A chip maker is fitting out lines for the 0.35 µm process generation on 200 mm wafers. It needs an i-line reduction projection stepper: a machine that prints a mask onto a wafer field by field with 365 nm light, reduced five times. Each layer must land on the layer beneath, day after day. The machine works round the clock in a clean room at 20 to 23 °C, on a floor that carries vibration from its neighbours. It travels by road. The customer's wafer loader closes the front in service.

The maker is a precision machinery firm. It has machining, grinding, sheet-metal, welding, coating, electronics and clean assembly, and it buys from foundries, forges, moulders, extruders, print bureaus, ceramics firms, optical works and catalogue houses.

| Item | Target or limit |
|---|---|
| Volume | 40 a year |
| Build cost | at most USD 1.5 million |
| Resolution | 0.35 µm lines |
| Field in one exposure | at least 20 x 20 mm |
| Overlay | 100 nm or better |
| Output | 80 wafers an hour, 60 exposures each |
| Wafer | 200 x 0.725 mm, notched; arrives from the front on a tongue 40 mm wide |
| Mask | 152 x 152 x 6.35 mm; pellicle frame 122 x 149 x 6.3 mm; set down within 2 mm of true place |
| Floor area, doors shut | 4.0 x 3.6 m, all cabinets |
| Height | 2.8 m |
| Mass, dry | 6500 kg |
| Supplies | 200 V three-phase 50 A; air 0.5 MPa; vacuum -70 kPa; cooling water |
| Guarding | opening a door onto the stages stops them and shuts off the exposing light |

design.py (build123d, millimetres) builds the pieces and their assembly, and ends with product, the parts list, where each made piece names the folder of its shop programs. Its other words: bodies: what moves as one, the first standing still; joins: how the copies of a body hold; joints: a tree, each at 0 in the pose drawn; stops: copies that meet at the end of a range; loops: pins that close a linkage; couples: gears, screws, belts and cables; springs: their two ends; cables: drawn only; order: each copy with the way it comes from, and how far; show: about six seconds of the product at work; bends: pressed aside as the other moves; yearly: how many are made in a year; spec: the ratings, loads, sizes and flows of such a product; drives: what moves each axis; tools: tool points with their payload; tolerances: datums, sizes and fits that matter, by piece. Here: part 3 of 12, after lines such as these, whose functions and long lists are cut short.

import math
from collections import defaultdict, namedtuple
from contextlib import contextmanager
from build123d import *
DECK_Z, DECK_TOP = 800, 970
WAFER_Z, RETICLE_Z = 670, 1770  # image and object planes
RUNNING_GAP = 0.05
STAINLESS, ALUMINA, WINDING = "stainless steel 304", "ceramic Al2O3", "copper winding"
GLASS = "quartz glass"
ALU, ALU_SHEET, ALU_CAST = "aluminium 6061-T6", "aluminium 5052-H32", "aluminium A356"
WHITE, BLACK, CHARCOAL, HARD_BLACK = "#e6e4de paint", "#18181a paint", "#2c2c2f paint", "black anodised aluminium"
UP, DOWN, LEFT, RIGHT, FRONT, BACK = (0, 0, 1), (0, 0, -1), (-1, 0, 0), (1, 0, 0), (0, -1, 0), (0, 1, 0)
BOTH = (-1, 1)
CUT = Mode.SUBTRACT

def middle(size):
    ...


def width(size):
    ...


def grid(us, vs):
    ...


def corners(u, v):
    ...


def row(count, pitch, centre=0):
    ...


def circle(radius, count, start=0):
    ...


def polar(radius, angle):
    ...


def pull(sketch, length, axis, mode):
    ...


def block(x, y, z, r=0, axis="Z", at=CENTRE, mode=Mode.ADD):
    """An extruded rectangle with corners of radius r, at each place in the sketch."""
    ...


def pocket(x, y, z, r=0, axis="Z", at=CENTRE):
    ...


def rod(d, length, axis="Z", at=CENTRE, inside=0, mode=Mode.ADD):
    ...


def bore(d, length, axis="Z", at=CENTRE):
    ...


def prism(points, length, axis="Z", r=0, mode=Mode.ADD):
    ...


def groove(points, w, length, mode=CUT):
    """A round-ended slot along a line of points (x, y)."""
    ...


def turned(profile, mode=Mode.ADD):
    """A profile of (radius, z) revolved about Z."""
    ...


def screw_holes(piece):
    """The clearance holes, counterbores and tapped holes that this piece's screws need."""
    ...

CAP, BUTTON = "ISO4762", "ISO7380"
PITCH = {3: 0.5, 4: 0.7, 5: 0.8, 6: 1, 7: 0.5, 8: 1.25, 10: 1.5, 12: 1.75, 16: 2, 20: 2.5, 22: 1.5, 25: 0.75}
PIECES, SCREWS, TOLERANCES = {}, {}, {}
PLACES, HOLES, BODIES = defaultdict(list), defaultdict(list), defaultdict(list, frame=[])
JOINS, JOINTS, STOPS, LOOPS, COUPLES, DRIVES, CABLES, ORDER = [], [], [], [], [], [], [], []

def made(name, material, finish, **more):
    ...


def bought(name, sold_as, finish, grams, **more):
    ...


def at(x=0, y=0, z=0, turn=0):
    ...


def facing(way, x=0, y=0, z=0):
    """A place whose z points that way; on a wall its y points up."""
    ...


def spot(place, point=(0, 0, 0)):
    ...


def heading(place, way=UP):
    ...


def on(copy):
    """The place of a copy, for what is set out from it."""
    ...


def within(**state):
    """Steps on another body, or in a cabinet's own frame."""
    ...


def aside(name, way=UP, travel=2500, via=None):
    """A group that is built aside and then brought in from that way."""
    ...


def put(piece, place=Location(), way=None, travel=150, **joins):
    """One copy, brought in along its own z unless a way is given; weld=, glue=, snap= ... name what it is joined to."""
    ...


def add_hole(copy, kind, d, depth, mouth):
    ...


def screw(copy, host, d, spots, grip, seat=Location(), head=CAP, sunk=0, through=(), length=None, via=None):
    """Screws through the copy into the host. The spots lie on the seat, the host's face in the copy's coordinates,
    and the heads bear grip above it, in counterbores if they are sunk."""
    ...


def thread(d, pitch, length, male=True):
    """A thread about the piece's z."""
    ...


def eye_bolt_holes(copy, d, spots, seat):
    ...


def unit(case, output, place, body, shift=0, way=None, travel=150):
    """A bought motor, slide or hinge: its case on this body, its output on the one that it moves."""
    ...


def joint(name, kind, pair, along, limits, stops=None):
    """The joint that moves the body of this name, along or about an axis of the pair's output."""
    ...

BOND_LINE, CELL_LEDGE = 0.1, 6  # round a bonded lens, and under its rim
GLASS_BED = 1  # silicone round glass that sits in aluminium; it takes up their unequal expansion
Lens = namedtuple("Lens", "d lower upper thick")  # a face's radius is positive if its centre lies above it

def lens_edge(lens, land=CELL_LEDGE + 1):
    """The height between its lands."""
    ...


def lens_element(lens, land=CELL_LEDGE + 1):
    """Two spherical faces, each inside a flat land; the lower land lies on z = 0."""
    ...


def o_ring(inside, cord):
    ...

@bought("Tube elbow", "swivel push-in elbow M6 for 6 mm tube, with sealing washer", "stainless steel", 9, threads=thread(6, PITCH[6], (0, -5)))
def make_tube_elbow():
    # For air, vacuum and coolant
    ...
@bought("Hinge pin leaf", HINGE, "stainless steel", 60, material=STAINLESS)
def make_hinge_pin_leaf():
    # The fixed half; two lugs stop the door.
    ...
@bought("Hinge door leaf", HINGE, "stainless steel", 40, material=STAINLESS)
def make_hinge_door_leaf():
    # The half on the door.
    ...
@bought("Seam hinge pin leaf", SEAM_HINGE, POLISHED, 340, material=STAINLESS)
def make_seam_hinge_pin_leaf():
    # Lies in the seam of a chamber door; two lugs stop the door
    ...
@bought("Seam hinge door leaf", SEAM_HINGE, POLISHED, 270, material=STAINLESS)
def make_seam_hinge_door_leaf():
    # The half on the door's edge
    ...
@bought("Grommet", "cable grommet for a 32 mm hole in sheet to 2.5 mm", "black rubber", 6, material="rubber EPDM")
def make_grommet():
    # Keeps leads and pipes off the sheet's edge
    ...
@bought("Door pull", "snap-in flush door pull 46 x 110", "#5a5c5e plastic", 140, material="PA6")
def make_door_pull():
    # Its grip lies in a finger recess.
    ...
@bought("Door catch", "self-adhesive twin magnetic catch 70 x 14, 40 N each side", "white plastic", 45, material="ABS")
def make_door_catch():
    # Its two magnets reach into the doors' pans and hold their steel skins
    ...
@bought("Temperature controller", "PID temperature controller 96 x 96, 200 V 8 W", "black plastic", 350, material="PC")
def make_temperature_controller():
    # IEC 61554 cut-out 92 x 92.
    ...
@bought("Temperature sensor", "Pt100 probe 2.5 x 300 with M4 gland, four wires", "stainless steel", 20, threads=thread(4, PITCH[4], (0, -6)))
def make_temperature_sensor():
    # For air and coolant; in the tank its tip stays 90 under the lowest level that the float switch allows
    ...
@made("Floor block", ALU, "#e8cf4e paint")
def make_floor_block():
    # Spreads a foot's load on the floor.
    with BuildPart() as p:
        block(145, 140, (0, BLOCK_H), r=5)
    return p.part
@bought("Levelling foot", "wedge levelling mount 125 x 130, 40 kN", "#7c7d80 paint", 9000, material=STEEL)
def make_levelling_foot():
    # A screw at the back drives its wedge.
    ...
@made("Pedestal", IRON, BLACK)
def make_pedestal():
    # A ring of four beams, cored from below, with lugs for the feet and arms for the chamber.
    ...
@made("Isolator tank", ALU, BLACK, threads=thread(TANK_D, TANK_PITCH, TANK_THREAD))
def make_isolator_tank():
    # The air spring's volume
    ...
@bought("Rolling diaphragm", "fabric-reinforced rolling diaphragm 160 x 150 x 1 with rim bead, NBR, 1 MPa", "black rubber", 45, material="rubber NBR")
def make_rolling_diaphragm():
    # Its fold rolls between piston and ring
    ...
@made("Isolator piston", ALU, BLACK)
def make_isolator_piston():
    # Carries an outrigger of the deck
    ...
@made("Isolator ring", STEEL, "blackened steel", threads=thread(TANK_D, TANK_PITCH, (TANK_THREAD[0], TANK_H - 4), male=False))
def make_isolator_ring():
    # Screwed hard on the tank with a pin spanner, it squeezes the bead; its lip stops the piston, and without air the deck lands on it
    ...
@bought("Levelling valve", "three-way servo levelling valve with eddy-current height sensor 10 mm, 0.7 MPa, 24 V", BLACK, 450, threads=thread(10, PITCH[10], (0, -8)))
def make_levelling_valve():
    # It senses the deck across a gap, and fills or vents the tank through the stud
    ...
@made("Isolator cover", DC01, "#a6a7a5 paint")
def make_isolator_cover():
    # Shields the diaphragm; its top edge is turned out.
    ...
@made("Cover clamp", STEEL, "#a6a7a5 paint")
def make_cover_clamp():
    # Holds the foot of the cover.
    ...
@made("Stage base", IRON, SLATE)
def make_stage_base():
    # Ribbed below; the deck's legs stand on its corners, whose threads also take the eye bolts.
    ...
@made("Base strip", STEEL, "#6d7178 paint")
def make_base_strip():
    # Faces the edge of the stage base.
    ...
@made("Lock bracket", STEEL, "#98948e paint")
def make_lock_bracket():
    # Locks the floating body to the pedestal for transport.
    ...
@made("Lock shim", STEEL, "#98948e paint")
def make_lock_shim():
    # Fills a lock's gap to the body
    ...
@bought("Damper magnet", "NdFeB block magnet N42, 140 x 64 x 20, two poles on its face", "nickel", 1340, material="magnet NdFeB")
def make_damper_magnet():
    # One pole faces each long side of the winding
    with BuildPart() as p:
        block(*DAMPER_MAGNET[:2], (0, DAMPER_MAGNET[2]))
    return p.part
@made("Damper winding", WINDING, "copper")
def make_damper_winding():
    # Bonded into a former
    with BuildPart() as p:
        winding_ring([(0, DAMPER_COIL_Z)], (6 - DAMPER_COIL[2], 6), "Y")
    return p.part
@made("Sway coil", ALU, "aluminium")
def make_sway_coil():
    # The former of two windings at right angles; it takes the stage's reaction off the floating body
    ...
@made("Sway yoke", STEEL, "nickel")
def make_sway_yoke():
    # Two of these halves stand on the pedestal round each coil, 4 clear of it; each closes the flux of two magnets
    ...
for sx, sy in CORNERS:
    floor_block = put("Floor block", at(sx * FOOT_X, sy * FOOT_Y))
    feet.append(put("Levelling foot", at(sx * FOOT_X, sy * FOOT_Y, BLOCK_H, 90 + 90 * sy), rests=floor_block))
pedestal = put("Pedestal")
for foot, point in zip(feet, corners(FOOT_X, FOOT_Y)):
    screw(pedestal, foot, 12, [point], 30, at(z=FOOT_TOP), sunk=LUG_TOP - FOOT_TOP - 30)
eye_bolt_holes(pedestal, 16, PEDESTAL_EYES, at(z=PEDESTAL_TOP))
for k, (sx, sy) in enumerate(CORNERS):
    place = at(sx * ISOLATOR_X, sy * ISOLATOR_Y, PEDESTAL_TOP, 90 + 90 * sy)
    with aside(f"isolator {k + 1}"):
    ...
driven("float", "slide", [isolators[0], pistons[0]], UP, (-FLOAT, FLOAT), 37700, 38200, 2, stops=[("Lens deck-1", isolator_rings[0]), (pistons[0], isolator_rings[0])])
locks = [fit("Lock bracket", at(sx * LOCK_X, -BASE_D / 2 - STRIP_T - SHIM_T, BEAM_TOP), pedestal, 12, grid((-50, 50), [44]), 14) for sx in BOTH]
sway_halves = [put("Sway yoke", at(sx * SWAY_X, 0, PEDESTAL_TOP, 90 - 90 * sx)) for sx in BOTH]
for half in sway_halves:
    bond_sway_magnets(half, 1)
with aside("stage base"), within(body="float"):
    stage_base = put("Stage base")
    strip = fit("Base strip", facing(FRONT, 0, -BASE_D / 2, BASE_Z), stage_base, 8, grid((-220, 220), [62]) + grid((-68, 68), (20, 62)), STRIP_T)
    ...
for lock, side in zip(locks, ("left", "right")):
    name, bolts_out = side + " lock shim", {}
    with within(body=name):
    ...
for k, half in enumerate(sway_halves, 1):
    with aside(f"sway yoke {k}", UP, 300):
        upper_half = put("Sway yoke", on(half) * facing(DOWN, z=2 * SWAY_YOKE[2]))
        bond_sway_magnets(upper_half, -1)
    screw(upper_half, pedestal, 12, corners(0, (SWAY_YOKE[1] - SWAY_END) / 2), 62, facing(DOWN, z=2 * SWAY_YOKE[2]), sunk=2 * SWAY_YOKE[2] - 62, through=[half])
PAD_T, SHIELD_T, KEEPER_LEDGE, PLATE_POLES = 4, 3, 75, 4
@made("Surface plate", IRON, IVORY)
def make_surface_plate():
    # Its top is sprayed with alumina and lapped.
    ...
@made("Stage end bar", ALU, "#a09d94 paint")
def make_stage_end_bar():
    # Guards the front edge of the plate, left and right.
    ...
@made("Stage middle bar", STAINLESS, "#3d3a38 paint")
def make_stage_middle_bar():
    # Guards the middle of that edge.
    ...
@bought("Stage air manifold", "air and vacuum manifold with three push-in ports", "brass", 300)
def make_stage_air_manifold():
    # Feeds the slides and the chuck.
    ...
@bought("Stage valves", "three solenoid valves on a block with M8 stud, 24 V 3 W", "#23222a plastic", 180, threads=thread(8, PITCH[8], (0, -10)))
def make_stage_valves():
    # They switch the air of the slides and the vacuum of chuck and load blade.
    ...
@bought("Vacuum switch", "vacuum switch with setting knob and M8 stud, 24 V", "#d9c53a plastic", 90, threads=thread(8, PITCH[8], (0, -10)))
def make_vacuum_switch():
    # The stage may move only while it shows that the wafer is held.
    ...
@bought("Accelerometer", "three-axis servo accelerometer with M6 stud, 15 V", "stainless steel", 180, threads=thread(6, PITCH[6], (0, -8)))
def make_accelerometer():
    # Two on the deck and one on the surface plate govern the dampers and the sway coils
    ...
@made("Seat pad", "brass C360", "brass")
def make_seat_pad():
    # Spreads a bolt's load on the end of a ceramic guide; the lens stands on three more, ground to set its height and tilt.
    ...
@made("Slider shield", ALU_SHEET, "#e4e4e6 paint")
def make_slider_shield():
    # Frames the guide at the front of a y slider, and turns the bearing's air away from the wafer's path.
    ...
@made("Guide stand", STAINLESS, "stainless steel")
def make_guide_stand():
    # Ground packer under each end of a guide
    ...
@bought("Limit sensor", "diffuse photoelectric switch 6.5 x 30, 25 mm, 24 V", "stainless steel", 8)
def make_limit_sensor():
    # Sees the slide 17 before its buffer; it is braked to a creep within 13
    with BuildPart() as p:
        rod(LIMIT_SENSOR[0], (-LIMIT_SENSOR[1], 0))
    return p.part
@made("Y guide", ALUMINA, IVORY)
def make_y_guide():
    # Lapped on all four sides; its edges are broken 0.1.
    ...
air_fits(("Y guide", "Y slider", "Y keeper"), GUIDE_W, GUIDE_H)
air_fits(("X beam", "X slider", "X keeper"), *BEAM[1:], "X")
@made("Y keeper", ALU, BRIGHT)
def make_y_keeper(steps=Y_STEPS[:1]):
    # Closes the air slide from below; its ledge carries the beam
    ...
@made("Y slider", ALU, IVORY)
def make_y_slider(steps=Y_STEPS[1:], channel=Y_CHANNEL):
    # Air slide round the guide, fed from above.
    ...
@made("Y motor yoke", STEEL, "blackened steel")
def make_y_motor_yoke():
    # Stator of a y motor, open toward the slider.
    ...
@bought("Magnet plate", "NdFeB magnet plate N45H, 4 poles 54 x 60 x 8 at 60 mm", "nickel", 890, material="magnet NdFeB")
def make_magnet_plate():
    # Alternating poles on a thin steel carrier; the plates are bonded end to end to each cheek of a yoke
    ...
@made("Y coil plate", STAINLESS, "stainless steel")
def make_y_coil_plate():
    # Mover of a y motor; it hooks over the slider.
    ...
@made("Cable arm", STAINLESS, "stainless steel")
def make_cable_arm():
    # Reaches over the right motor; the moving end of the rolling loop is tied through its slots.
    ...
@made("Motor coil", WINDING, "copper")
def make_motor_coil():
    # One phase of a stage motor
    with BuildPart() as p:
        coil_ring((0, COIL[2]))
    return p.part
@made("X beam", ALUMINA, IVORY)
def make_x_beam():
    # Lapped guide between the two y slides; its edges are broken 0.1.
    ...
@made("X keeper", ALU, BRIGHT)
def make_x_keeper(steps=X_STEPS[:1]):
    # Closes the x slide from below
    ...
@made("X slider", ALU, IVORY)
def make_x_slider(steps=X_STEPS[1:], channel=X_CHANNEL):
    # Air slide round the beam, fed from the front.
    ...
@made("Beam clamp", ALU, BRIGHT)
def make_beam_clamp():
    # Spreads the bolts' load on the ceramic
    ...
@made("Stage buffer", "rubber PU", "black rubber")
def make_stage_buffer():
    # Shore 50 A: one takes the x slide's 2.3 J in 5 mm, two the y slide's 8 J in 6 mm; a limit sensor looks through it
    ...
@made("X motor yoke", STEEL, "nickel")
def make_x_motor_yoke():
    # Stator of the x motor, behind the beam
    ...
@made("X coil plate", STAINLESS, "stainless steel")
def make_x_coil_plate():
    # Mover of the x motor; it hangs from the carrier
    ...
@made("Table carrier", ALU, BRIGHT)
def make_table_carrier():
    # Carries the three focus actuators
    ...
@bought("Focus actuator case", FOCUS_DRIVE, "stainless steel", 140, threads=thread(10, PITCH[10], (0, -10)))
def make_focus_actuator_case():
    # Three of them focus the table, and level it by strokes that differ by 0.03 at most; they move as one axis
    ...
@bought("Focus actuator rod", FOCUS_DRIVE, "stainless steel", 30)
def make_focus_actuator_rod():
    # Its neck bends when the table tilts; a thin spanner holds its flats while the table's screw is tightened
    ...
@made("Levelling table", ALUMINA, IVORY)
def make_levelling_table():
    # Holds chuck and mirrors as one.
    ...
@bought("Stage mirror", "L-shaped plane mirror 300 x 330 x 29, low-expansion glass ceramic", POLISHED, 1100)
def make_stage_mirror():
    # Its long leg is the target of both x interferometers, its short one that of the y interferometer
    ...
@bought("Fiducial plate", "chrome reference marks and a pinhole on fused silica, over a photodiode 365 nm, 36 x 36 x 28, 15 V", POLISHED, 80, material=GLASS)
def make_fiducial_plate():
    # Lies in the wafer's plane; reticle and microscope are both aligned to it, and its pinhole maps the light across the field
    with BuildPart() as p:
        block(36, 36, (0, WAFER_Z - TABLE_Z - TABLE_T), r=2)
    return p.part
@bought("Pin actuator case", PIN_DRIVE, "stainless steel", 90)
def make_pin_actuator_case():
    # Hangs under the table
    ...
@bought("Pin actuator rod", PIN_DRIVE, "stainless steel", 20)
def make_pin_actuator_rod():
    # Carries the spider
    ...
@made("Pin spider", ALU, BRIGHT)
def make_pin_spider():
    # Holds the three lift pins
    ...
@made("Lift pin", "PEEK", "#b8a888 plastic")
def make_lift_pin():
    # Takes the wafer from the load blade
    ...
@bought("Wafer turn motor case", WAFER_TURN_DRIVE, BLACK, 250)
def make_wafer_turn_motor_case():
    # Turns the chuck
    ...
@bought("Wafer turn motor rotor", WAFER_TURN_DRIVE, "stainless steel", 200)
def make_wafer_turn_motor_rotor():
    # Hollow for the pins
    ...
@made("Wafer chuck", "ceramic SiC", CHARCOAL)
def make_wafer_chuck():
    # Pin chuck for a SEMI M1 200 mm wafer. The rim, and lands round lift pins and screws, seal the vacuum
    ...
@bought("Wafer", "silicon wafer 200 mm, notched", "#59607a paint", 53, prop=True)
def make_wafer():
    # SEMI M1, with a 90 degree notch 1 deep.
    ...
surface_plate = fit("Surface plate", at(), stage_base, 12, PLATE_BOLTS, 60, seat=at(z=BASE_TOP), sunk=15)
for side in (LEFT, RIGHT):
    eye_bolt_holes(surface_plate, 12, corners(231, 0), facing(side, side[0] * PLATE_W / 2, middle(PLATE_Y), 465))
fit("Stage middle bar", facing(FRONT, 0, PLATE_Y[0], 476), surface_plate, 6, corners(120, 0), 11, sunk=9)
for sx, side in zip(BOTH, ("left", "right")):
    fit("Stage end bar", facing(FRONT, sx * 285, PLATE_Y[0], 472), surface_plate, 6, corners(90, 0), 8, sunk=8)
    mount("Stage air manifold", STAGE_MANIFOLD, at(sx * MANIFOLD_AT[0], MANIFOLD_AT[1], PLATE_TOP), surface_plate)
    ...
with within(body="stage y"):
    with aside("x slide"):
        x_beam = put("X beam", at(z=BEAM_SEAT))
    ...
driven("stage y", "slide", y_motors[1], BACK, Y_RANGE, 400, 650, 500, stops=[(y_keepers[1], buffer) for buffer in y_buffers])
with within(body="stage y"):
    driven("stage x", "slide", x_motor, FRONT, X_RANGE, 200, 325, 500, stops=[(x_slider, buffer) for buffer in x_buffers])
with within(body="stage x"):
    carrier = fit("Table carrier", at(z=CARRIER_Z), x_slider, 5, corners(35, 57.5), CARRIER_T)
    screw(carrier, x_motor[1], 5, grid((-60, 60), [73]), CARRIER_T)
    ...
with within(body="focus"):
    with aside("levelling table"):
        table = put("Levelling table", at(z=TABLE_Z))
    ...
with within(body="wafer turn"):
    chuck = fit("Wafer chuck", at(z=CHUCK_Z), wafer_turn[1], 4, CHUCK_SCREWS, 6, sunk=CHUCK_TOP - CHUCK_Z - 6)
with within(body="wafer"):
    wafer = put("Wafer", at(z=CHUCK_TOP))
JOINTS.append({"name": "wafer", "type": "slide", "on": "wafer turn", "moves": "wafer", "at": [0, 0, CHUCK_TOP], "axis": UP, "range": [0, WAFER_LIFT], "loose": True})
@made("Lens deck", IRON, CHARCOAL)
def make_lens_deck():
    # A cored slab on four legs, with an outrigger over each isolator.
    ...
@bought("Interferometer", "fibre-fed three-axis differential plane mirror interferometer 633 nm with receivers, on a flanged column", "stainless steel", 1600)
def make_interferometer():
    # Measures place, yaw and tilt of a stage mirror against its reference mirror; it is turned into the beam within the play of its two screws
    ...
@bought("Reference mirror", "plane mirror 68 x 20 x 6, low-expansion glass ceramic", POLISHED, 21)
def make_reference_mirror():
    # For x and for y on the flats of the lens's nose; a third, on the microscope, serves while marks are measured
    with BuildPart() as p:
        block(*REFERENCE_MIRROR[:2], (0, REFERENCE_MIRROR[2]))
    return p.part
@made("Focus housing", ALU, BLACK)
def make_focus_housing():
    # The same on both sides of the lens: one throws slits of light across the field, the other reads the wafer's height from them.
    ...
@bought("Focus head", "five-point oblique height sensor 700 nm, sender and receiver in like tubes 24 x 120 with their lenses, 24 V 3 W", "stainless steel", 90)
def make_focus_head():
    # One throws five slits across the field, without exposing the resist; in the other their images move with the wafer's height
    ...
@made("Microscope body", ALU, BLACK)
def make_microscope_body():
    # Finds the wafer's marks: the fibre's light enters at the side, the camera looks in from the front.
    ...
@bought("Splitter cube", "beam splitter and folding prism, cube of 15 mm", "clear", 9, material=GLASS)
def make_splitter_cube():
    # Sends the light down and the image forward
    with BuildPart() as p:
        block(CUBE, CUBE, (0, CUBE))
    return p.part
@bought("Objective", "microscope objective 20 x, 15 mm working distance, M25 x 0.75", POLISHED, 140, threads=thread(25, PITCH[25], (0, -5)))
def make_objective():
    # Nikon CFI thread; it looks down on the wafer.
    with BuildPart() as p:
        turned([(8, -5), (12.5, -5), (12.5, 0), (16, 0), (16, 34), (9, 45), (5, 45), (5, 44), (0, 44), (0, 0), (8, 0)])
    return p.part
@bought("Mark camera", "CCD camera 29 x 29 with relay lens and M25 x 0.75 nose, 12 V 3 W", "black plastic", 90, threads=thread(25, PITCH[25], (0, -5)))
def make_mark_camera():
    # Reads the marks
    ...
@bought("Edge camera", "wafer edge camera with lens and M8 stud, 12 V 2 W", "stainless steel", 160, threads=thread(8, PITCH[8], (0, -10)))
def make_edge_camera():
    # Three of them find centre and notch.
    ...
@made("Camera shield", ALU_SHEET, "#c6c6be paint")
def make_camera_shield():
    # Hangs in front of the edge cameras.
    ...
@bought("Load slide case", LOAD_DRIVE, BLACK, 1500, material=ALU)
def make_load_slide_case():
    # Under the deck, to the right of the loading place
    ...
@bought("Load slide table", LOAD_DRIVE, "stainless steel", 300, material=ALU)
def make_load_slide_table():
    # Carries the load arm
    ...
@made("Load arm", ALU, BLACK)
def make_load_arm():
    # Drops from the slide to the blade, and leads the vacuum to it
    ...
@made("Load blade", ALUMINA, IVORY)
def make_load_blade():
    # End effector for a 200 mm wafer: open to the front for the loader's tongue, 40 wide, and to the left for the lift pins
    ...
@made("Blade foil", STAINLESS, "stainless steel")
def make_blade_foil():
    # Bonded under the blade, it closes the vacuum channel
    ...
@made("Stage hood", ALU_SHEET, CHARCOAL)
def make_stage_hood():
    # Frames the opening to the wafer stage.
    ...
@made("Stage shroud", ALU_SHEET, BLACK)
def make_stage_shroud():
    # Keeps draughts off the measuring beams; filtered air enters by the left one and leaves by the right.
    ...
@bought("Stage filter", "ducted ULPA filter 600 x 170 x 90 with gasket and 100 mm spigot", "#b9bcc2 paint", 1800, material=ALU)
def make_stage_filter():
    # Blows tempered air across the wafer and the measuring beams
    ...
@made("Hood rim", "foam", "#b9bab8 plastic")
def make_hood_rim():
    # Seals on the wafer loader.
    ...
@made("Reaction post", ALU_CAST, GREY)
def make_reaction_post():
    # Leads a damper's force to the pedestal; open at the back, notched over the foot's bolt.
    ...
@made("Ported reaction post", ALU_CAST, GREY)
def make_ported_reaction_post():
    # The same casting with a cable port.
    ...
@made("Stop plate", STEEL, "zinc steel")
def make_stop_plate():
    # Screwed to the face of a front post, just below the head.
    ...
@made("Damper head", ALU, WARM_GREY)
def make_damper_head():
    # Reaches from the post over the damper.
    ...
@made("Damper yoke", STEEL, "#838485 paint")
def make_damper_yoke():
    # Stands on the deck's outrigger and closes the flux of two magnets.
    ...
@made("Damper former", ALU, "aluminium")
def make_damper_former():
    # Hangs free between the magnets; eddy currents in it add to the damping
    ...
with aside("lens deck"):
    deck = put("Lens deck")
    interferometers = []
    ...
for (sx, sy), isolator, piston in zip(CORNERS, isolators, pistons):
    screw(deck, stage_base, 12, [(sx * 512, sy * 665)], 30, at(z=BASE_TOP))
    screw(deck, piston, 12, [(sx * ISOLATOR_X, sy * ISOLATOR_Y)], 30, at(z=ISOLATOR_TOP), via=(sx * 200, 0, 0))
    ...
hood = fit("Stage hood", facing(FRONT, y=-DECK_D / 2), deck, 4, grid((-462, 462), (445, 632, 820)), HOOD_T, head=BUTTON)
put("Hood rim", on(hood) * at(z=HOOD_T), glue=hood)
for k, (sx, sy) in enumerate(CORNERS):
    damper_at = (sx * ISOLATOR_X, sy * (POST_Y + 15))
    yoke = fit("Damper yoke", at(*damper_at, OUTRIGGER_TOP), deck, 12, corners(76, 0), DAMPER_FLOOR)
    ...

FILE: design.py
# ---------------------------------------------------------------- projection lens

CELL_D, CELL_WALL = 290, 12
BARREL_D, FLANGE_D, FLANGE_T = 320, 440, 36
LENS_TIP_Z, BARREL_Z = WAFER_Z + 12, 790
NOSE_COLLAR_R, NOSE_COLLAR_Z, NOSE_FLAT = 80, (12, 38), 72  # the reference mirrors lie close to the axis, over the focus beam
FLANGE_Z = DECK_TOP + PAD_T
FLANGE_BOLTS, NOSE_BOLTS = circle(200, 3, 90), circle(152.5, 6)
CELL_RIM = CELL_D / 2 - RUNNING_GAP / 2
# Three screws push each cell across its play, while the wavefront is measured, until it lies within 0.002 of the axis; a degree of turn is 0.0014
CENTRING_PLAY, CENTRING_WAYS, ADJUSTER_D, ADJUSTER_L = 0.1, circle(1, 3, 60), 7, 12
SLEEVE_RIM = CELL_D / 2 - CENTRING_PLAY
# Ledges and faces that set an air space are ground to the measured glass. The nose's face, the lower pair cell's underside and the barrels' joint are ground last,
# up to 0.08 off the drawing, so that they cancel the measured errors of the rest: 0.046 waves rms as a rule, under 0.07 in 96 lenses of 100; the others are reground
LEDGE_BAND, TURNED_BAND = 0.008, 0.02  # each way; the iris and the flexure cell are only turned
CORD, CORD_GROOVE = 3, (4, 2.3)  # the lens's O-rings; width and depth of their grooves
LENS_SEAL_D, RIM_GROOVE_D, RIM_GROOVE_PITCH = CELL_D - 5, CELL_D - 4.8, 10
RETAINER_D, RETAINER_PITCH, RETAINER_THREAD, WINDOW_T = 295, 1.5, (14, 24), 5  # the thread's heights over the stack
WINDOW_D, WINDOW_ROOM = 205, 1.5  # room round the window, for its bed of silicone
JACKET_Z, JACKET_D, JACKET_LAND, JACKET_SHOULDER = (240, 555), 336, 15, 4  # over the foot of the upper barrel
JACKET_PORTS = ((-1, 30), (1, width(JACKET_Z) - 30))
UPPER_BARREL_Z, SPIGOT_L = FLANGE_Z + FLANGE_T, 10
IRIS_PORT_Z, PRESSURE_PORT_Z, PIEZO_PORT_Z = 992, 1141, 1605
LEAD_KEY_D, PORT_SEAT_D = 8, 18  # the hole in a cell that a lead-through keys; the spot face of a port
PIEZO_POINTS, PIEZO_H, PIEZO_ROOM = circle(114, 3, 30), 20, 2  # the room over a piezo, which its screw takes up
WAVE_D, WAVE_STRIP, WAVES, WAVE_FREE, WAVE_FITTED = 242, (4, 0.8), 12, 5.1, 4  # the wave springs
WAVE_BITE, WAVE_SEAT_D = 0.2, WAVE_D + 1  # a spring's crests are drawn so far into what they press
STACK_GAP = 1  # over what a spring holds down
# Iris: each blade's slot points at its pivot, and pivots and drive pins share one circle, so a blade turns half as far as the ring
IRIS_OPEN, IRIS_SHUT, IRIS_TURN = 225, 178, 30  # apertures for NA 0.63 and 0.50
IRIS_PIN_R, IRIS_PIN_D, IRIS_LEAD, IRIS_BLADES, IRIS_BLADE_T = 117.5, 3, 4, 4, 0.5  # IRIS_LEAD: degrees from pivot to drive pin; blades in each of two layers
IRIS_PINS = circle(IRIS_PIN_R, 2 * IRIS_BLADES, IRIS_LEAD)
IRIS_FLOOR, IRIS_ROOM, IRIS_RING_T, IRIS_RING_R = 6, 8, 3, 141.5
IRIS_Z, IRIS_COLLAR_R, IRIS_SPRING_Z = WAFER_Z + 293, 123, WAFER_Z + 345
IRIS_H = UPPER_BARREL_Z - SPIGOT_L - STACK_GAP - IRIS_Z
IRIS_MID, IRIS_COVER_Z = IRIS_FLOOR + IRIS_ROOM / 2, IRIS_FLOOR + IRIS_ROOM
IRIS_MODULE, PINION_TEETH, SECTOR_TEETH, IRIS_MOTOR_ANGLE = 0.5, 24, 512, 40
IRIS_MOTOR_R = IRIS_MODULE * (PINION_TEETH + SECTOR_TEETH) / 2
IRIS_DRIVE = "geared stepper motor 14 mm, 50 mN m, 12 V, with encoder and pinion module 0.5 x 24"
CROWN, BARIUM, FLINT = 1.512, 1.613, 1.666  # indices of the three i-line glasses at 365 nm
LENS_FORMS = {
    "A": (Lens(98, 928.72, 338.33, 31.4), BARIUM),
    "B": (Lens(108, 419.87, -73.6, 26), CROWN),
    "C": (Lens(158, -74.6, -331.6, 11), FLINT),
    "D": (Lens(180, -304.2, -104, 35.7), CROWN),
    "E": (Lens(232, -515.3, -213.1, 24.3), BARIUM),
    "F": (Lens(242, -885.58, 572.96, 14.8), FLINT),
    "G": (Lens(250, 1144.9, -422.9, 28.9), BARIUM),
    "H": (Lens(204, 875.38, 142.3, 28.3), FLINT),
    "J": (Lens(166, -528.05, 193.74, 11), FLINT),
    "K": (Lens(200, -130.7, -2218.9, 12.1), BARIUM),
    "L": (Lens(144, -692.25, 135.9, 10.9), BARIUM),
    "M": (Lens(212, 530.19, -713.43, 22.2), BARIUM),
}

# An optical works grinds, polishes and coats the elements to this prescription: the shop has no optical glass, no lens grinder,
# and presses glass only to 30 thick. Their cells, barrels and ground ledges are made here
for form, (lens, index) in LENS_FORMS.items():
    PIECES[f"Element {form}"] = {"bought": f"coated i-line lens {lens.d} x {lens.thick}, to order: radii {lens.lower} and {lens.upper}, index {index}", "finish": "clear", "material": "glass"}
# The 25 elements from the wafer up: three bulges with two waists between them, and the iris in the lowest.
# They give 5:1 at NA 0.63 over a field of 22 x 22, telecentric at the wafer
Element = namedtuple("Element", "form seat way", defaults=[UP])  # seat: the height of its lower land over the wafer; way: DOWN if it is turned over
LensGroup = namedtuple("LensGroup", "z hung laid")  # the heights of its mount; the elements that are bonded in from below, and those from above
CELLS_Z = tuple(WAFER_Z + z for z in (356.5, 559.5, 606.5, 945, 960))  # the faces of the cells in the upper barrel
CELL_PORT = ((6, (110, CELL_RIM)), (4, (70, 110)))  # stepped: diameter, from radius to radius
PAIR_CELL_H, PAIR_PITCH, WAIST_RELIEF = CELLS_Z[2] - CELLS_Z[1], 30, (230, (95, 290))
STACK_Z, STACK_TOP = IRIS_Z - PAIR_CELL_H, CELLS_Z[-1]
UPPER_STACK = STACK_TOP - UPPER_BARREL_Z
NOSE = LensGroup((LENS_TIP_Z, BARREL_Z), [], [Element("A", 15), Element("B", 50), Element("C", 80), Element("D", 114)])
BARREL_FOOT = LensGroup((BARREL_Z, STACK_Z), [], [Element("E", 159), Element("F", 188.5), Element("G", 224)])
LOWER_PAIR = LensGroup((STACK_Z, IRIS_Z), [Element("G", 254)], [Element("G", 254 + PAIR_PITCH)])
OVER_IRIS = Element("E", 339, DOWN)
LOWER_WAIST = LensGroup(CELLS_Z[0:2], [Element("E", 364.5, DOWN), Element("H", 375.5), Element("J", 436)], [Element("K", 474.5), Element("E", 524.5)])
UPPER_PAIR = LensGroup(CELLS_Z[1:3], [Element("G", 567.5)], [Element("G", 567.5 + PAIR_PITCH)])
UPPER_WAIST = LensGroup(CELLS_Z[2:4], [Element("G", 638, DOWN), Element("E", 681, DOWN), Element("L", 749.5)],
                        [Element("L", 786.5, DOWN), Element("C", 818.5), Element("D", 861.5), Element("M", 919)])
FLEXURE = LensGroup(CELLS_Z[3:5], [], [Element("M", 950)])
PIEZO_Z = FLEXURE.z[0] - PIEZO_ROOM - PIEZO_H
LOWER_CENTRING_Z = (middle(LOWER_PAIR.z), IRIS_Z + IRIS_FLOOR)
UPPER_CENTRING_Z = (LOWER_WAIST.z[0] + 30, UPPER_PAIR.z[0] + 8, UPPER_WAIST.z[1] - 32)


def lands(element, foot=0):
    """The heights of its two lands over foot."""
    low = WAFER_Z + element.seat - foot
    return low, low + lens_edge(LENS_FORMS[element.form][0])


def ledge_of(element, way, foot):
    """The height of its ledge; way is 1 if it is laid in from above."""
    return lands(element, foot)[way < 0]


def element_seats(group):
    """The bore for a group: from its narrowest place outward, a ledge and a seat for each element, and cones between them that clear the light."""
    halves = []
    for elements, way, end in ((group.hung[::-1], -1, 0), (group.laid, 1, width(group.z))):
        points, r = [], 0
        for element in elements:
            bears, free, rim = ledge_of(element, way, group.z[0]), lands(element, group.z[0])[way > 0], LENS_FORMS[element.form][0].d / 2
            ledge, r = max(rim - CELL_LEDGE, r), rim + BOND_LINE
            points += [(ledge, bears), (r, bears), (r, end if element is elements[-1] else free)]
        halves.append(points)
    below, above = halves
    turned([(0, 0), *(below[::-1] or [(above[0][0], 0)]), *above, (0, width(group.z))], CUT)


def lens_cell(group):
    """A sleeve that slides into the barrel."""
    turned([(0, 0), *chamfered_rim(0, width(group.z), 1, SLEEVE_RIM), (0, width(group.z))])
    element_seats(group)


def rim_groove(z):
    rod(CELL_D, tuple(row(2, CORD_GROOVE[0], z)), inside=RIM_GROOVE_D, mode=CUT)


def chamfered_rim(low, high, lead=0.6, rim=CELL_RIM):
    return [(rim - lead, low), (rim, low + lead), (rim, high - lead), (rim - lead, high)]


def flexure_slot(start):
    """Outline of a cut that runs round on an inner arc, steps outward and runs on: (radius, angle) at its corners."""
    inner, outer, w = 121, 128, 2
    return [(r, start + a) for r, a in ((inner, 0), (inner, 106), (outer, 106), (outer, 210), (outer + w, 210), (outer + w, 105), (inner + w, 105), (inner + w, 0))]


def arc_outline(points):
    """A face through corners (radius, angle): arcs about the origin where two have one radius, else lines."""
    with BuildSketch(mode=Mode.PRIVATE) as s:
        with BuildLine():
            for (r, a), (next_r, next_a) in zip(points, points[1:] + points[:1]):
                if r == next_r:
                    ThreePointArc(polar(r, a), polar(r, (a + next_a) / 2), polar(r, next_a))
                else:
                    Line(polar(r, a), polar(next_r, next_a))
        make_face()
    return s.sketch


def gear_teeth(teeth, angles, steps):
    """(radius, angle) along the involute flanks of the teeth at these angles, 20 degrees pressure angle."""
    pitch_r, backlash = IRIS_MODULE * teeth / 2, 0.04
    base_r = pitch_r * math.cos(math.radians(20))

    def half(r):
        turns = [math.acos(min(1, base_r / radius)) for radius in (pitch_r, r)]
        return math.degrees((math.pi * IRIS_MODULE / 2 - backlash) / (2 * pitch_r) + math.tan(turns[0]) - turns[0] - math.tan(turns[1]) + turns[1])

    radii = [pitch_r + IRIS_MODULE * (2.25 * k / steps - 1.25) for k in range(steps + 1)]
    return [(r, angle + side * half(r)) for angle in angles for side in BOTH for r in radii[::-side]]


def iris_sector():
    """The notch in the ring's rim whose floor is the toothed sector."""
    pitch = 360 / SECTOR_TEETH
    teeth = gear_teeth(SECTOR_TEETH, [IRIS_MOTOR_ANGLE + pitch * (k + 0.5) for k in range(-5 - math.ceil(IRIS_TURN / pitch), 5)], 1)[1:-1]
    return [polar(*point) for point in (*teeth, (CELL_D * 0.55, teeth[-1][1]), (CELL_D * 0.55, teeth[0][1]))]


def seal_groove(d, z, way):
    """In a face, for an O-ring of that inside diameter."""
    rod(d + CORD + CORD_GROOVE[0], (z, z + way * CORD_GROOVE[1]), inside=d + CORD - CORD_GROOVE[0], mode=CUT)


def ledges(group):
    """For each element: the radius of its seat, the height of its ledge, and the way that this looks."""
    return [(LENS_FORMS[element.form][0].d / 2 + BOND_LINE, ledge_of(element, way, group.z[0]), way) for element, way in grid(group.hung, [-1]) + grid(group.laid, [1])]


def lens_fits(piece, rounds=(), faces=(), group=None, place=LEDGE_BAND):
    """Diameters (radius, z, band) and faces (radius, z) that are held close, with the seat and the ledge of each element of the group."""
    rounds, faces = list(rounds), list(faces)
    for r, z, way in ledges(group) if group else []:
        rounds.append((r, z + 2 * way, "H8"))
        faces.append((r - 2, z))
    features = [{"at": [0, -r, z], "size": band} for r, z, band in rounds] + [{"at": [0, -r, z], "place": place} for r, z in faces]
    TOLERANCES[piece] = {"general": "ISO 2768-mK", "datums": [[0, -r, z] for r, z in faces[:1]], "features": features}


# Bores and seats are never under their size, and rims never over.
RIM_FACE = CELL_D / 2 - 2
lens_fits("Lens nose", faces=[(BARREL_D / 2 - 2, width(NOSE.z))], group=NOSE)
lens_fits("Lower barrel", [(CELL_D / 2, STACK_Z - BARREL_Z + 10, "H7")], [(BARREL_D / 2 - 2, 0), (RIM_FACE, STACK_Z - BARREL_Z), (BARREL_D / 2, UPPER_BARREL_Z - BARREL_Z)], BARREL_FOOT)
lens_fits("Upper barrel", [(CELL_D / 2, UPPER_STACK / 2, "H7"), (CELL_RIM, -1.5, "h7")], [(BARREL_D / 2, 0), (RIM_FACE, CELLS_Z[0] - UPPER_BARREL_Z)])
for name, group in (("Pair cell", LOWER_PAIR), ("Lower waist cell", LOWER_WAIST), ("Upper waist cell", UPPER_WAIST), ("Flexure cell", FLEXURE)):
    lens_fits(name, [(SLEEVE_RIM, 5, "h7")], grid([RIM_FACE], (0, width(group.z))), group, TURNED_BAND if group is FLEXURE else LEDGE_BAND)
lens_fits("Iris cell", [(CELL_RIM, 5, "h8"), (IRIS_RING_R + RUNNING_GAP, IRIS_MID, "H8")], grid([RIM_FACE], (0, IRIS_COVER_Z)), place=TURNED_BAND)
lens_fits("Iris cover", [(CELL_RIM, IRIS_COVER_Z + 3, "h8")], [(RIM_FACE, IRIS_COVER_Z), (IRIS_OPEN / 2 + 2, ledge_of(OVER_IRIS, 1, IRIS_Z))], place=TURNED_BAND)
lens_fits("Iris ring", [(IRIS_RING_R, 0, "h8")])


@made("Lower barrel", STAINLESS, "stainless steel")
def make_lower_barrel():
    # Its flange carries the whole lens, its foot three elements
    r, port = BARREL_D / 2, [(0, IRIS_PORT_Z - BARREL_Z)]
    floor, flange, top = (z - BARREL_Z for z in (STACK_Z, FLANGE_Z, UPPER_BARREL_Z))
    with BuildPart() as p:
        turned([(0, 0), (r, 0), (r, flange), (FLANGE_D / 2, flange), (FLANGE_D / 2, top), (CELL_D / 2 + 1, top), (CELL_D / 2, top - 2), (CELL_D / 2, floor), (0, floor)])
        element_seats(BARREL_FOOT)
        bore(LEAD_KEY_D + 0.5, (0, r), "X", port)
        bore(PORT_SEAT_D, (r - 1, FLANGE_D / 2), "X", port)
        seal_groove(LENS_SEAL_D, 0, 1)
        screw_holes("Lower barrel")
    return p.part


@made("Upper barrel", STAINLESS, "blackened steel", threads=thread(RETAINER_D, RETAINER_PITCH, [UPPER_STACK + z for z in RETAINER_THREAD], male=False))
def make_upper_barrel():
    # Its spigot centres it, and its lip bears on the iris's wave spring; the coolant runs in its waist, and it is bored after the jacket is welded on
    r, bore_r, (low, high), (start, top) = BARREL_D / 2, CELL_D / 2, JACKET_Z, [UPPER_STACK + z for z in RETAINER_THREAD]
    clear, floor, lip_r, lip = bore_r - CELL_WALL, CELLS_Z[0] - UPPER_BARREL_Z, WAVE_D / 2 - WAVE_STRIP[0] - 1, IRIS_SPRING_Z + WAVE_FITTED - UPPER_BARREL_Z
    with BuildPart() as p:
        turned([(clear, -SPIGOT_L), *chamfered_rim(-SPIGOT_L, 0)[:2], (CELL_RIM, 0), (r + 26, 0), (r + 26, 16), (r + JACKET_SHOULDER, 16), (r + JACKET_SHOULDER, low), (r, low), (r, top), (RETAINER_D / 2, top),
                (RETAINER_D / 2, start - 3), (bore_r + 1, start - 3), (bore_r, start - 5), (bore_r, floor), (lip_r, floor), (lip_r, lip), (clear, lip)])
        rim_groove(-SPIGOT_L / 2)
        rod(BARREL_D + 1, (low + JACKET_LAND, high - JACKET_LAND), inside=BARREL_D - 8, mode=CUT)
        for d, z in ((4, PRESSURE_PORT_Z), (LEAD_KEY_D + 0.5, PIEZO_PORT_Z)):
            bore(d, (0, r), "X", [(0, z - UPPER_BARREL_Z)])
            bore(PORT_SEAT_D, (r - 1, r + JACKET_SHOULDER), "X", [(0, z - UPPER_BARREL_Z)])
        screw_holes("Upper barrel")
    return p.part


@made("Lens jacket", STAINLESS, "blackened steel")
def make_lens_jacket():
    # Welded over the barrel's waist: coolant in at the bottom, out at the top on the other side
    with BuildPart() as p:
        rod(JACKET_D, (0, width(JACKET_Z)), inside=BARREL_D + 0.1)
        for sy, z in JACKET_PORTS:
            bore(14, (sy * (JACKET_D / 2 - 1), sy * JACKET_D / 2), "Y", [(0, z)])
        screw_holes("Lens jacket")
    return p.part


@bought("Lead-through", "hermetic lead-through M10 x 27, with a multipole socket at each end", "stainless steel", 18, threads=thread(10, PITCH[10], (0, -8)))
def make_lead_through():
    # For iris motor and piezos. Its nose keys the cell behind it, and the lead is plugged into it before the next cell goes in
    with BuildPart() as p:
        rod(10, (-8, 12))
        prism(circle(7, 6), (0, 8))
        rod(LEAD_KEY_D - 0.2, (CELL_RIM - CELL_WALL - BARREL_D / 2, 0))
    return p.part


@bought("Lens seal", f"ORING {LENS_SEAL_D}x{CORD}", "black rubber", 11, material="rubber FKM")
def make_lens_seal():
    # At nose, spigot and retainer, so that the weather doesn't change the air in the lens; and each side of the pressure port
    with BuildPart() as p:
        o_ring(LENS_SEAL_D, CORD)
    return p.part


@made("Lens nose", STAINLESS, "stainless steel")
def make_lens_nose():
    # Holds the last four elements.
    high = BARREL_Z - LENS_TIP_Z
    with BuildPart() as p:
        turned([(0, 0), (55, 0), (63, NOSE_COLLAR_Z[0]), *grid([NOSE_COLLAR_R], NOSE_COLLAR_Z), (118, high - 12), (BARREL_D / 2, high - 12), (BARREL_D / 2, high), (0, high)])
        element_seats(NOSE)
        pocket((-BARREL_D, -NOSE_FLAT), BARREL_D, NOSE_COLLAR_Z)
        pocket(BARREL_D, (NOSE_FLAT, BARREL_D), NOSE_COLLAR_Z)
        screw_holes("Lens nose")
    return p.part


@made("Lens retainer", STAINLESS, "blackened steel", threads=thread(RETAINER_D, RETAINER_PITCH, RETAINER_THREAD))
def make_lens_retainer():
    # Screwed down on the stack of cells with a pin spanner; it holds the window
    r, (start, top), root, clear, seat = RETAINER_D / 2, RETAINER_THREAD, RIM_GROOVE_D / 2, WINDOW_D / 2 - CELL_LEDGE, WINDOW_D / 2 + WINDOW_ROOM
    with BuildPart() as p:
        turned([(clear, 0), (CELL_RIM, 0), (CELL_RIM, 3), (root, 3), (root, 3 + CORD_GROOVE[0]), (CELL_RIM, 3 + CORD_GROOVE[0]), (CELL_RIM, start), (r - 1, start), (r, start + 1),
                (r, top), (seat, top), (seat, top - WINDOW_T), (clear, top - WINDOW_T)])
        bore(8, (top - 8, top), at=corners(125, 0))
    return p.part


@bought("Lens window", "coated fused silica window 205 x 5", "clear", 365, material=GLASS)
def make_lens_window():
    # Closes the lens toward the reticle; a second keeps the lamp's air out of the tower
    with BuildPart() as p:
        rod(WINDOW_D, (0, WINDOW_T))
    return p.part


def make_element(form):
    # Projection lens element
    with BuildPart() as p:
        lens_element(LENS_FORMS[form][0])
    return p.part


@bought("Adjusting screw", "fine adjustment set screw M7 x 0.5 x 12 with sealing and locking patch", "stainless steel", 3, material=STAINLESS,
        threads=thread(ADJUSTER_D, PITCH[ADJUSTER_D], (ADJUSTER_L, 1)))
def make_adjusting_screw():
    # Three centre each cell in its barrel, and three set the top element on its piezos
    with BuildPart() as p:
        turned([(0, 0), (2, 0), (ADJUSTER_D / 2, 1), (ADJUSTER_D / 2, ADJUSTER_L), (0, ADJUSTER_L)])
        prism(circle(3 / math.sqrt(3), 6), (ADJUSTER_L - 4, ADJUSTER_L), mode=CUT)
    return p.part


@bought("Wave spring", f"wave spring {WAVE_D} x {WAVE_D - 2 * WAVE_STRIP[0]} x {WAVE_STRIP[1]}, {WAVES} waves, free height {WAVE_FREE}, 325 N at {WAVE_FITTED}", "stainless steel", 19,
        material="stainless spring steel 301", flexible=True)
def make_wave_spring():
    # One holds iris and pair cell down, so that the barrels seat on their flanges alone; one preloads the three piezos
    (w, t), pitch = WAVE_STRIP, 360 / WAVES
    levels = (t / 2 - WAVE_BITE, WAVE_FITTED - t / 2 + WAVE_BITE)
    stations = [(share * pitch, levels[level]) for share, level in ((0, 0), (0.1, 0), (0.5, 1), (0.6, 1), (1, 0))]
    with BuildPart() as p:
        for k in range(WAVES):
            loft([Face.make_rect(w, t, Plane(at(z=z, turn=k * pitch + angle) * facing(FRONT, (WAVE_D - w) / 2))) for angle, z in stations], ruled=True)
    return p.part


@made("Pair cell", STAINLESS, "stainless steel")
def make_pair_cell():
    # Holds two elements of a bulge. In each cell they are bonded true to its rim, and it is lowered on three rods
    with BuildPart() as p:
        lens_cell(LOWER_PAIR)
        screw_holes("Pair cell")
    return p.part

@made("Lower waist cell", STAINLESS, "stainless steel")
def make_lower_waist_cell():
    # The bellows reach the air between the two elements of its waist, which are bonded all round
    port_z = PRESSURE_PORT_Z - LOWER_WAIST.z[0]
    with BuildPart() as p:
        lens_cell(LOWER_WAIST)
        for d, span in CELL_PORT:
            bore(d, span, "X", [(0, port_z)])
        for z in row(3, RIM_GROOVE_PITCH, port_z):
            rim_groove(z)
        screw_holes("Lower waist cell")
    return p.part


@made("Upper waist cell", STAINLESS, "stainless steel")
def make_upper_waist_cell():
    # The piezos stand in its top
    foot, (relief_d, relief_z) = UPPER_WAIST.z[0], WAIST_RELIEF
    with BuildPart() as p:
        lens_cell(UPPER_WAIST)
        rod(CELL_D, relief_z, inside=relief_d, mode=CUT)
        bore(CELL_D - 2 * CELL_WALL, (PIEZO_Z - foot, width(UPPER_WAIST.z)))
        bore(LEAD_KEY_D, (0, CELL_RIM), "X", [(0, PIEZO_PORT_Z - foot)])
        screw_holes("Upper waist cell")
    return p.part


def flexure_ring():
    high = width(FLEXURE.z)
    lens_cell(FLEXURE)
    bore(CELL_D - 2 * CELL_WALL, (high - STACK_GAP, high))
    bore(WAVE_SEAT_D, (high - WAVE_FITTED, high))


@made("Flexure cell", STAINLESS, "stainless steel")
def make_flexure_cell():
    # Three curved beams guide the top element's seat, which stands on the piezos by three screws
    with BuildPart() as p:
        flexure_ring()
        for start in (0, 120, 240):
            pull(arc_outline(flexure_slot(start)), (0, width(FLEXURE.z)), "Z", CUT)
        screw_holes("Flexure cell")
    return p.part


@bought("Piezo stack", "piezo stack 7 x 7 x 20, 20 um, 100 V, with strain gauge", "#3f7a4a plastic", 8)
def make_piezo_stack():
    # Three of them shift and tilt the top element, to trim magnification and distortion
    with BuildPart() as p:
        block(7, 7, (0, PIEZO_H))
    return p.part


def iris_pivots(face, way, start):
    """Bosses that keep a layer of blades off this face, each with its pin."""
    points = circle(IRIS_PIN_R, IRIS_BLADES, start)
    rod(7, (face, face + way * 1.2), at=points)
    rod(IRIS_PIN_D, (face, face + way * 2.3), at=points)


@made("Iris cell", ALU, HARD_BLACK)
def make_iris_cell():
    # With its cover it lies between two cells; the ring turns in its bore
    ledge, journal = IRIS_MID - IRIS_RING_T / 2 - RUNNING_GAP, IRIS_RING_R + RUNNING_GAP
    with BuildPart() as p:
        turned([(IRIS_OPEN / 2, 0), *chamfered_rim(0, IRIS_COVER_Z), (journal, IRIS_COVER_Z), (journal, ledge),
                (IRIS_RING_R - 1, ledge), (IRIS_RING_R - 1, IRIS_FLOOR), (IRIS_OPEN / 2, IRIS_FLOOR)])
        iris_pivots(IRIS_FLOOR, 1, 0)
    return p.part


def iris_collar():
    """The top of the cover's collar, from outside in: a lip, the spring's seat and the element's ledge."""
    ledge, rim, seat = ledge_of(OVER_IRIS, 1, IRIS_Z), LENS_FORMS[OVER_IRIS.form][0].d / 2 + GLASS_BED, IRIS_SPRING_Z - IRIS_Z
    lip = seat + WAVE_FITTED / 2
    return [(IRIS_COLLAR_R, lip), (WAVE_SEAT_D / 2, lip), (WAVE_SEAT_D / 2, seat), (rim, seat), (rim, ledge), (IRIS_OPEN / 2, ledge)]


@made("Iris cover", ALU, HARD_BLACK)
def make_iris_cover():
    # Its spigot keeps the ring down; it carries the upper blades, the motor and, on a collar, one element
    spigot, top = IRIS_MID + IRIS_RING_T / 2 + RUNNING_GAP, IRIS_COVER_Z + 5
    with BuildPart() as p:
        turned([(IRIS_OPEN / 2, IRIS_COVER_Z), (IRIS_RING_R - 1, IRIS_COVER_Z), (IRIS_RING_R - 1, spigot), (IRIS_RING_R, spigot), (IRIS_RING_R, IRIS_COVER_Z),
                *chamfered_rim(IRIS_COVER_Z, IRIS_H), (IRIS_RING_R, IRIS_H), (IRIS_RING_R, top), (IRIS_COLLAR_R, top), *iris_collar()])
        iris_pivots(IRIS_COVER_Z, -1, 45)
        bore(13.5, (spigot, top), at=[polar(IRIS_MOTOR_R, IRIS_MOTOR_ANGLE)])
        bore(24, (spigot, IRIS_COVER_Z), at=[polar(IRIS_MOTOR_R, IRIS_MOTOR_ANGLE)])
        bore(LEAD_KEY_D, (IRIS_RING_R - 1, CELL_RIM), "X", [(0, IRIS_PORT_Z - IRIS_Z)])
        screw_holes("Iris cover")
    return p.part


@made("Iris blade", "stainless spring steel 301", "blackened steel")
def make_iris_blade():
    # Its edge lies on the open circle as drawn, and on the small one when it has swung in
    pivot = (IRIS_PIN_R, 0)
    swung_back = at(*pivot, turn=-IRIS_TURN / 2) * at(-IRIS_PIN_R)
    with BuildPart() as p:
        pull(arc_outline([(100, -3), (123, -3), (140, 22), (140, 62), (126, 81), (100, 81)]), IRIS_BLADE_T, "Z", Mode.ADD)
        bore(IRIS_OPEN, IRIS_BLADE_T)
        bore(IRIS_SHUT, IRIS_BLADE_T, at=[spot(swung_back)[:2]])
        bore(IRIS_PIN_D + 0.1, IRIS_BLADE_T, at=[pivot])
        groove([polar(IRIS_PIN_R, IRIS_LEAD), spot(swung_back, (*polar(IRIS_PIN_R, IRIS_LEAD + IRIS_TURN), 0))[:2]], IRIS_PIN_D + 0.2, IRIS_BLADE_T)
    return p.part


@made("Iris ring", "brass C360", "blackened steel")
def make_iris_ring():
    # Turns between the two layers of blades, with four drive pins on each face
    with BuildPart() as p:
        rod(2 * IRIS_RING_R, IRIS_RING_T, inside=IRIS_OPEN + 1)
        prism(iris_sector(), IRIS_RING_T, mode=CUT)
        bore(IRIS_PIN_D, IRIS_RING_T, at=IRIS_PINS)
    return p.part


@bought("Iris pin", f"ISO2338 {IRIS_PIN_D}x5", "stainless steel", 0.3)
def make_iris_pin():
    # An m6 dowel in a reamed hole
    with BuildPart() as p:
        rod(IRIS_PIN_D, (0, 5))
    return p.part


@bought("Iris motor case", IRIS_DRIVE, "stainless steel", 14)
def make_iris_motor_case():
    # Stands on the cover, outside the light
    with BuildPart() as p:
        block(8, 32, (0, 1.5), r=3)
        rod(14, (0, 16))
        bore(3.1, (0, 8))
        bore(6, (4, 8))
        screw_holes("Iris motor case")
    return p.part


@bought("Iris motor pinion", IRIS_DRIVE, "stainless steel", 4, material=STAINLESS)
def make_iris_motor_pinion():
    # Meshes with the ring's sector
    mid = IRIS_MID - IRIS_COVER_Z - 5
    with BuildPart() as p:
        prism([polar(*point) for point in gear_teeth(PINION_TEETH, [360 / PINION_TEETH * k for k in range(PINION_TEETH)], 3)], (mid - 1.4, mid + 1.4))
        turned([(0, mid), (1.5, mid), (1.5, 4.05), (2.9, 4.05), (2.9, 7.95), (0, 7.95)])
    return p.part


def bond(element, host, way):
    """The element is centred on an air spindle while its bond sets."""
    put(f"Element {element.form}", facing(element.way, z=lands(element)[element.way == DOWN]), way, 250, glue=host)


def fit_adjuster(host, tip, mouth, wall):
    """A screw whose tip lies at this place; the thread in the host's wall opens so far above it."""
    put("Adjusting screw", tip, travel=mouth + 2)
    add_hole(host, "tap", ADJUSTER_D, wall + 2 * PITCH[ADJUSTER_D], tip * at(z=mouth))


def centre_cell(barrel, z, outside=BARREL_D / 2, rim=SLEEVE_RIM):
    for u, v in CENTRING_WAYS:
        fit_adjuster(barrel, facing((u, v, 0), rim * u, rim * v, z), outside - rim, outside - CELL_D / 2)


def bond_elements(group, host):
    for elements, way in ((group.hung[::-1], DOWN), (group.laid, UP)):
        for element in elements:
            bond(element, host, way)


def fit_iris(place):
    """Cell, lower blades, ring, upper blades, and the cover with its motor."""

    def lay_blades(side, start):
        for k in range(IRIS_BLADES):
            name, turn = f"iris blade {len(PLACES['Iris blade']) + 1}", start + k * 360 / IRIS_BLADES
            blade = place * at(z=IRIS_MID + side * (IRIS_ROOM / 2 - 1.5), turn=turn)
            with within(body=name):
                put("Iris blade", blade)
            JOINTS.append({"name": name, "type": "hinge", "on": "float", "moves": name, "at": spot(blade, (IRIS_PIN_R, 0, 0)), "axis": UP})
            LOOPS.append({"between": [name, "iris"], "type": "slot", "at": spot(blade, (*polar(IRIS_PIN_R, IRIS_LEAD), 0)), "axis": UP,
                          "along": heading(blade * at(turn=IRIS_LEAD / 2), BACK)})

    with aside("iris", travel=300):
        cell = put("Iris cell", place)
        lay_blades(-1, 0)
        with aside("iris ring", travel=150), within(body="iris"):
            ring = put("Iris ring", place * at(z=IRIS_MID))
            for point, side in zip(IRIS_PINS, BOTH * IRIS_BLADES):
                put("Iris pin", on(ring) * facing((0, 0, side), *point, -side * IRIS_RING_T / 2), travel=10, press=ring)
        lay_blades(1, 45)
        cover = put("Iris cover", place, glue=cell)
        motor = unit("Iris motor case", "Iris motor pinion", place * at(turn=IRIS_MOTOR_ANGLE) * at(IRIS_MOTOR_R, 0, IRIS_COVER_Z + 5), "iris motor")
        screw(motor[0], cover, 3, corners(0, 12), 1.5, head=BUTTON)
        bond(OVER_IRIS, cover, UP)
    joint("iris", "hinge", [cell, ring], UP, (0, IRIS_TURN))
    joint("iris motor", "hinge", motor, UP, None)
    COUPLES.append({"follows": "iris motor", "drive": "iris", "ratio": -SECTOR_TEETH / PINION_TEETH, "between": [motor[1], ring]})
    DRIVES.append({"joint": "iris", "by": motor, "rated": 1, "peak": 1.5, "speed": 15, "brake": False})


def fit_cell(piece, group, seals=(), piezos=()):
    """Its elements are bonded aside, and it is lowered into the barrel."""
    with aside(f"{piece.lower()} {len(PLACES[piece]) + 1}", travel=STACK_TOP + 80 - group.z[0]):
        cell = put(piece, at(z=group.z[0]))
        bond_elements(group, cell)
        for side, z in zip(BOTH, seals):
            put("Lens seal", at(z=z), (0, 0, side))
        for x, y in piezos:
            put("Piezo stack", at(x, y, PIEZO_Z), glue=cell)
    if group is not FLEXURE:
        eye_bolt_holes(cell, 6, circle((CELL_D - CELL_WALL) / 2, 3, 60), at(z=width(group.z)))
    return cell


lens_pads = [put("Seat pad", at(x, y, DECK_TOP, math.degrees(math.atan2(y, x)) + 90)) for x, y in FLANGE_BOLTS]
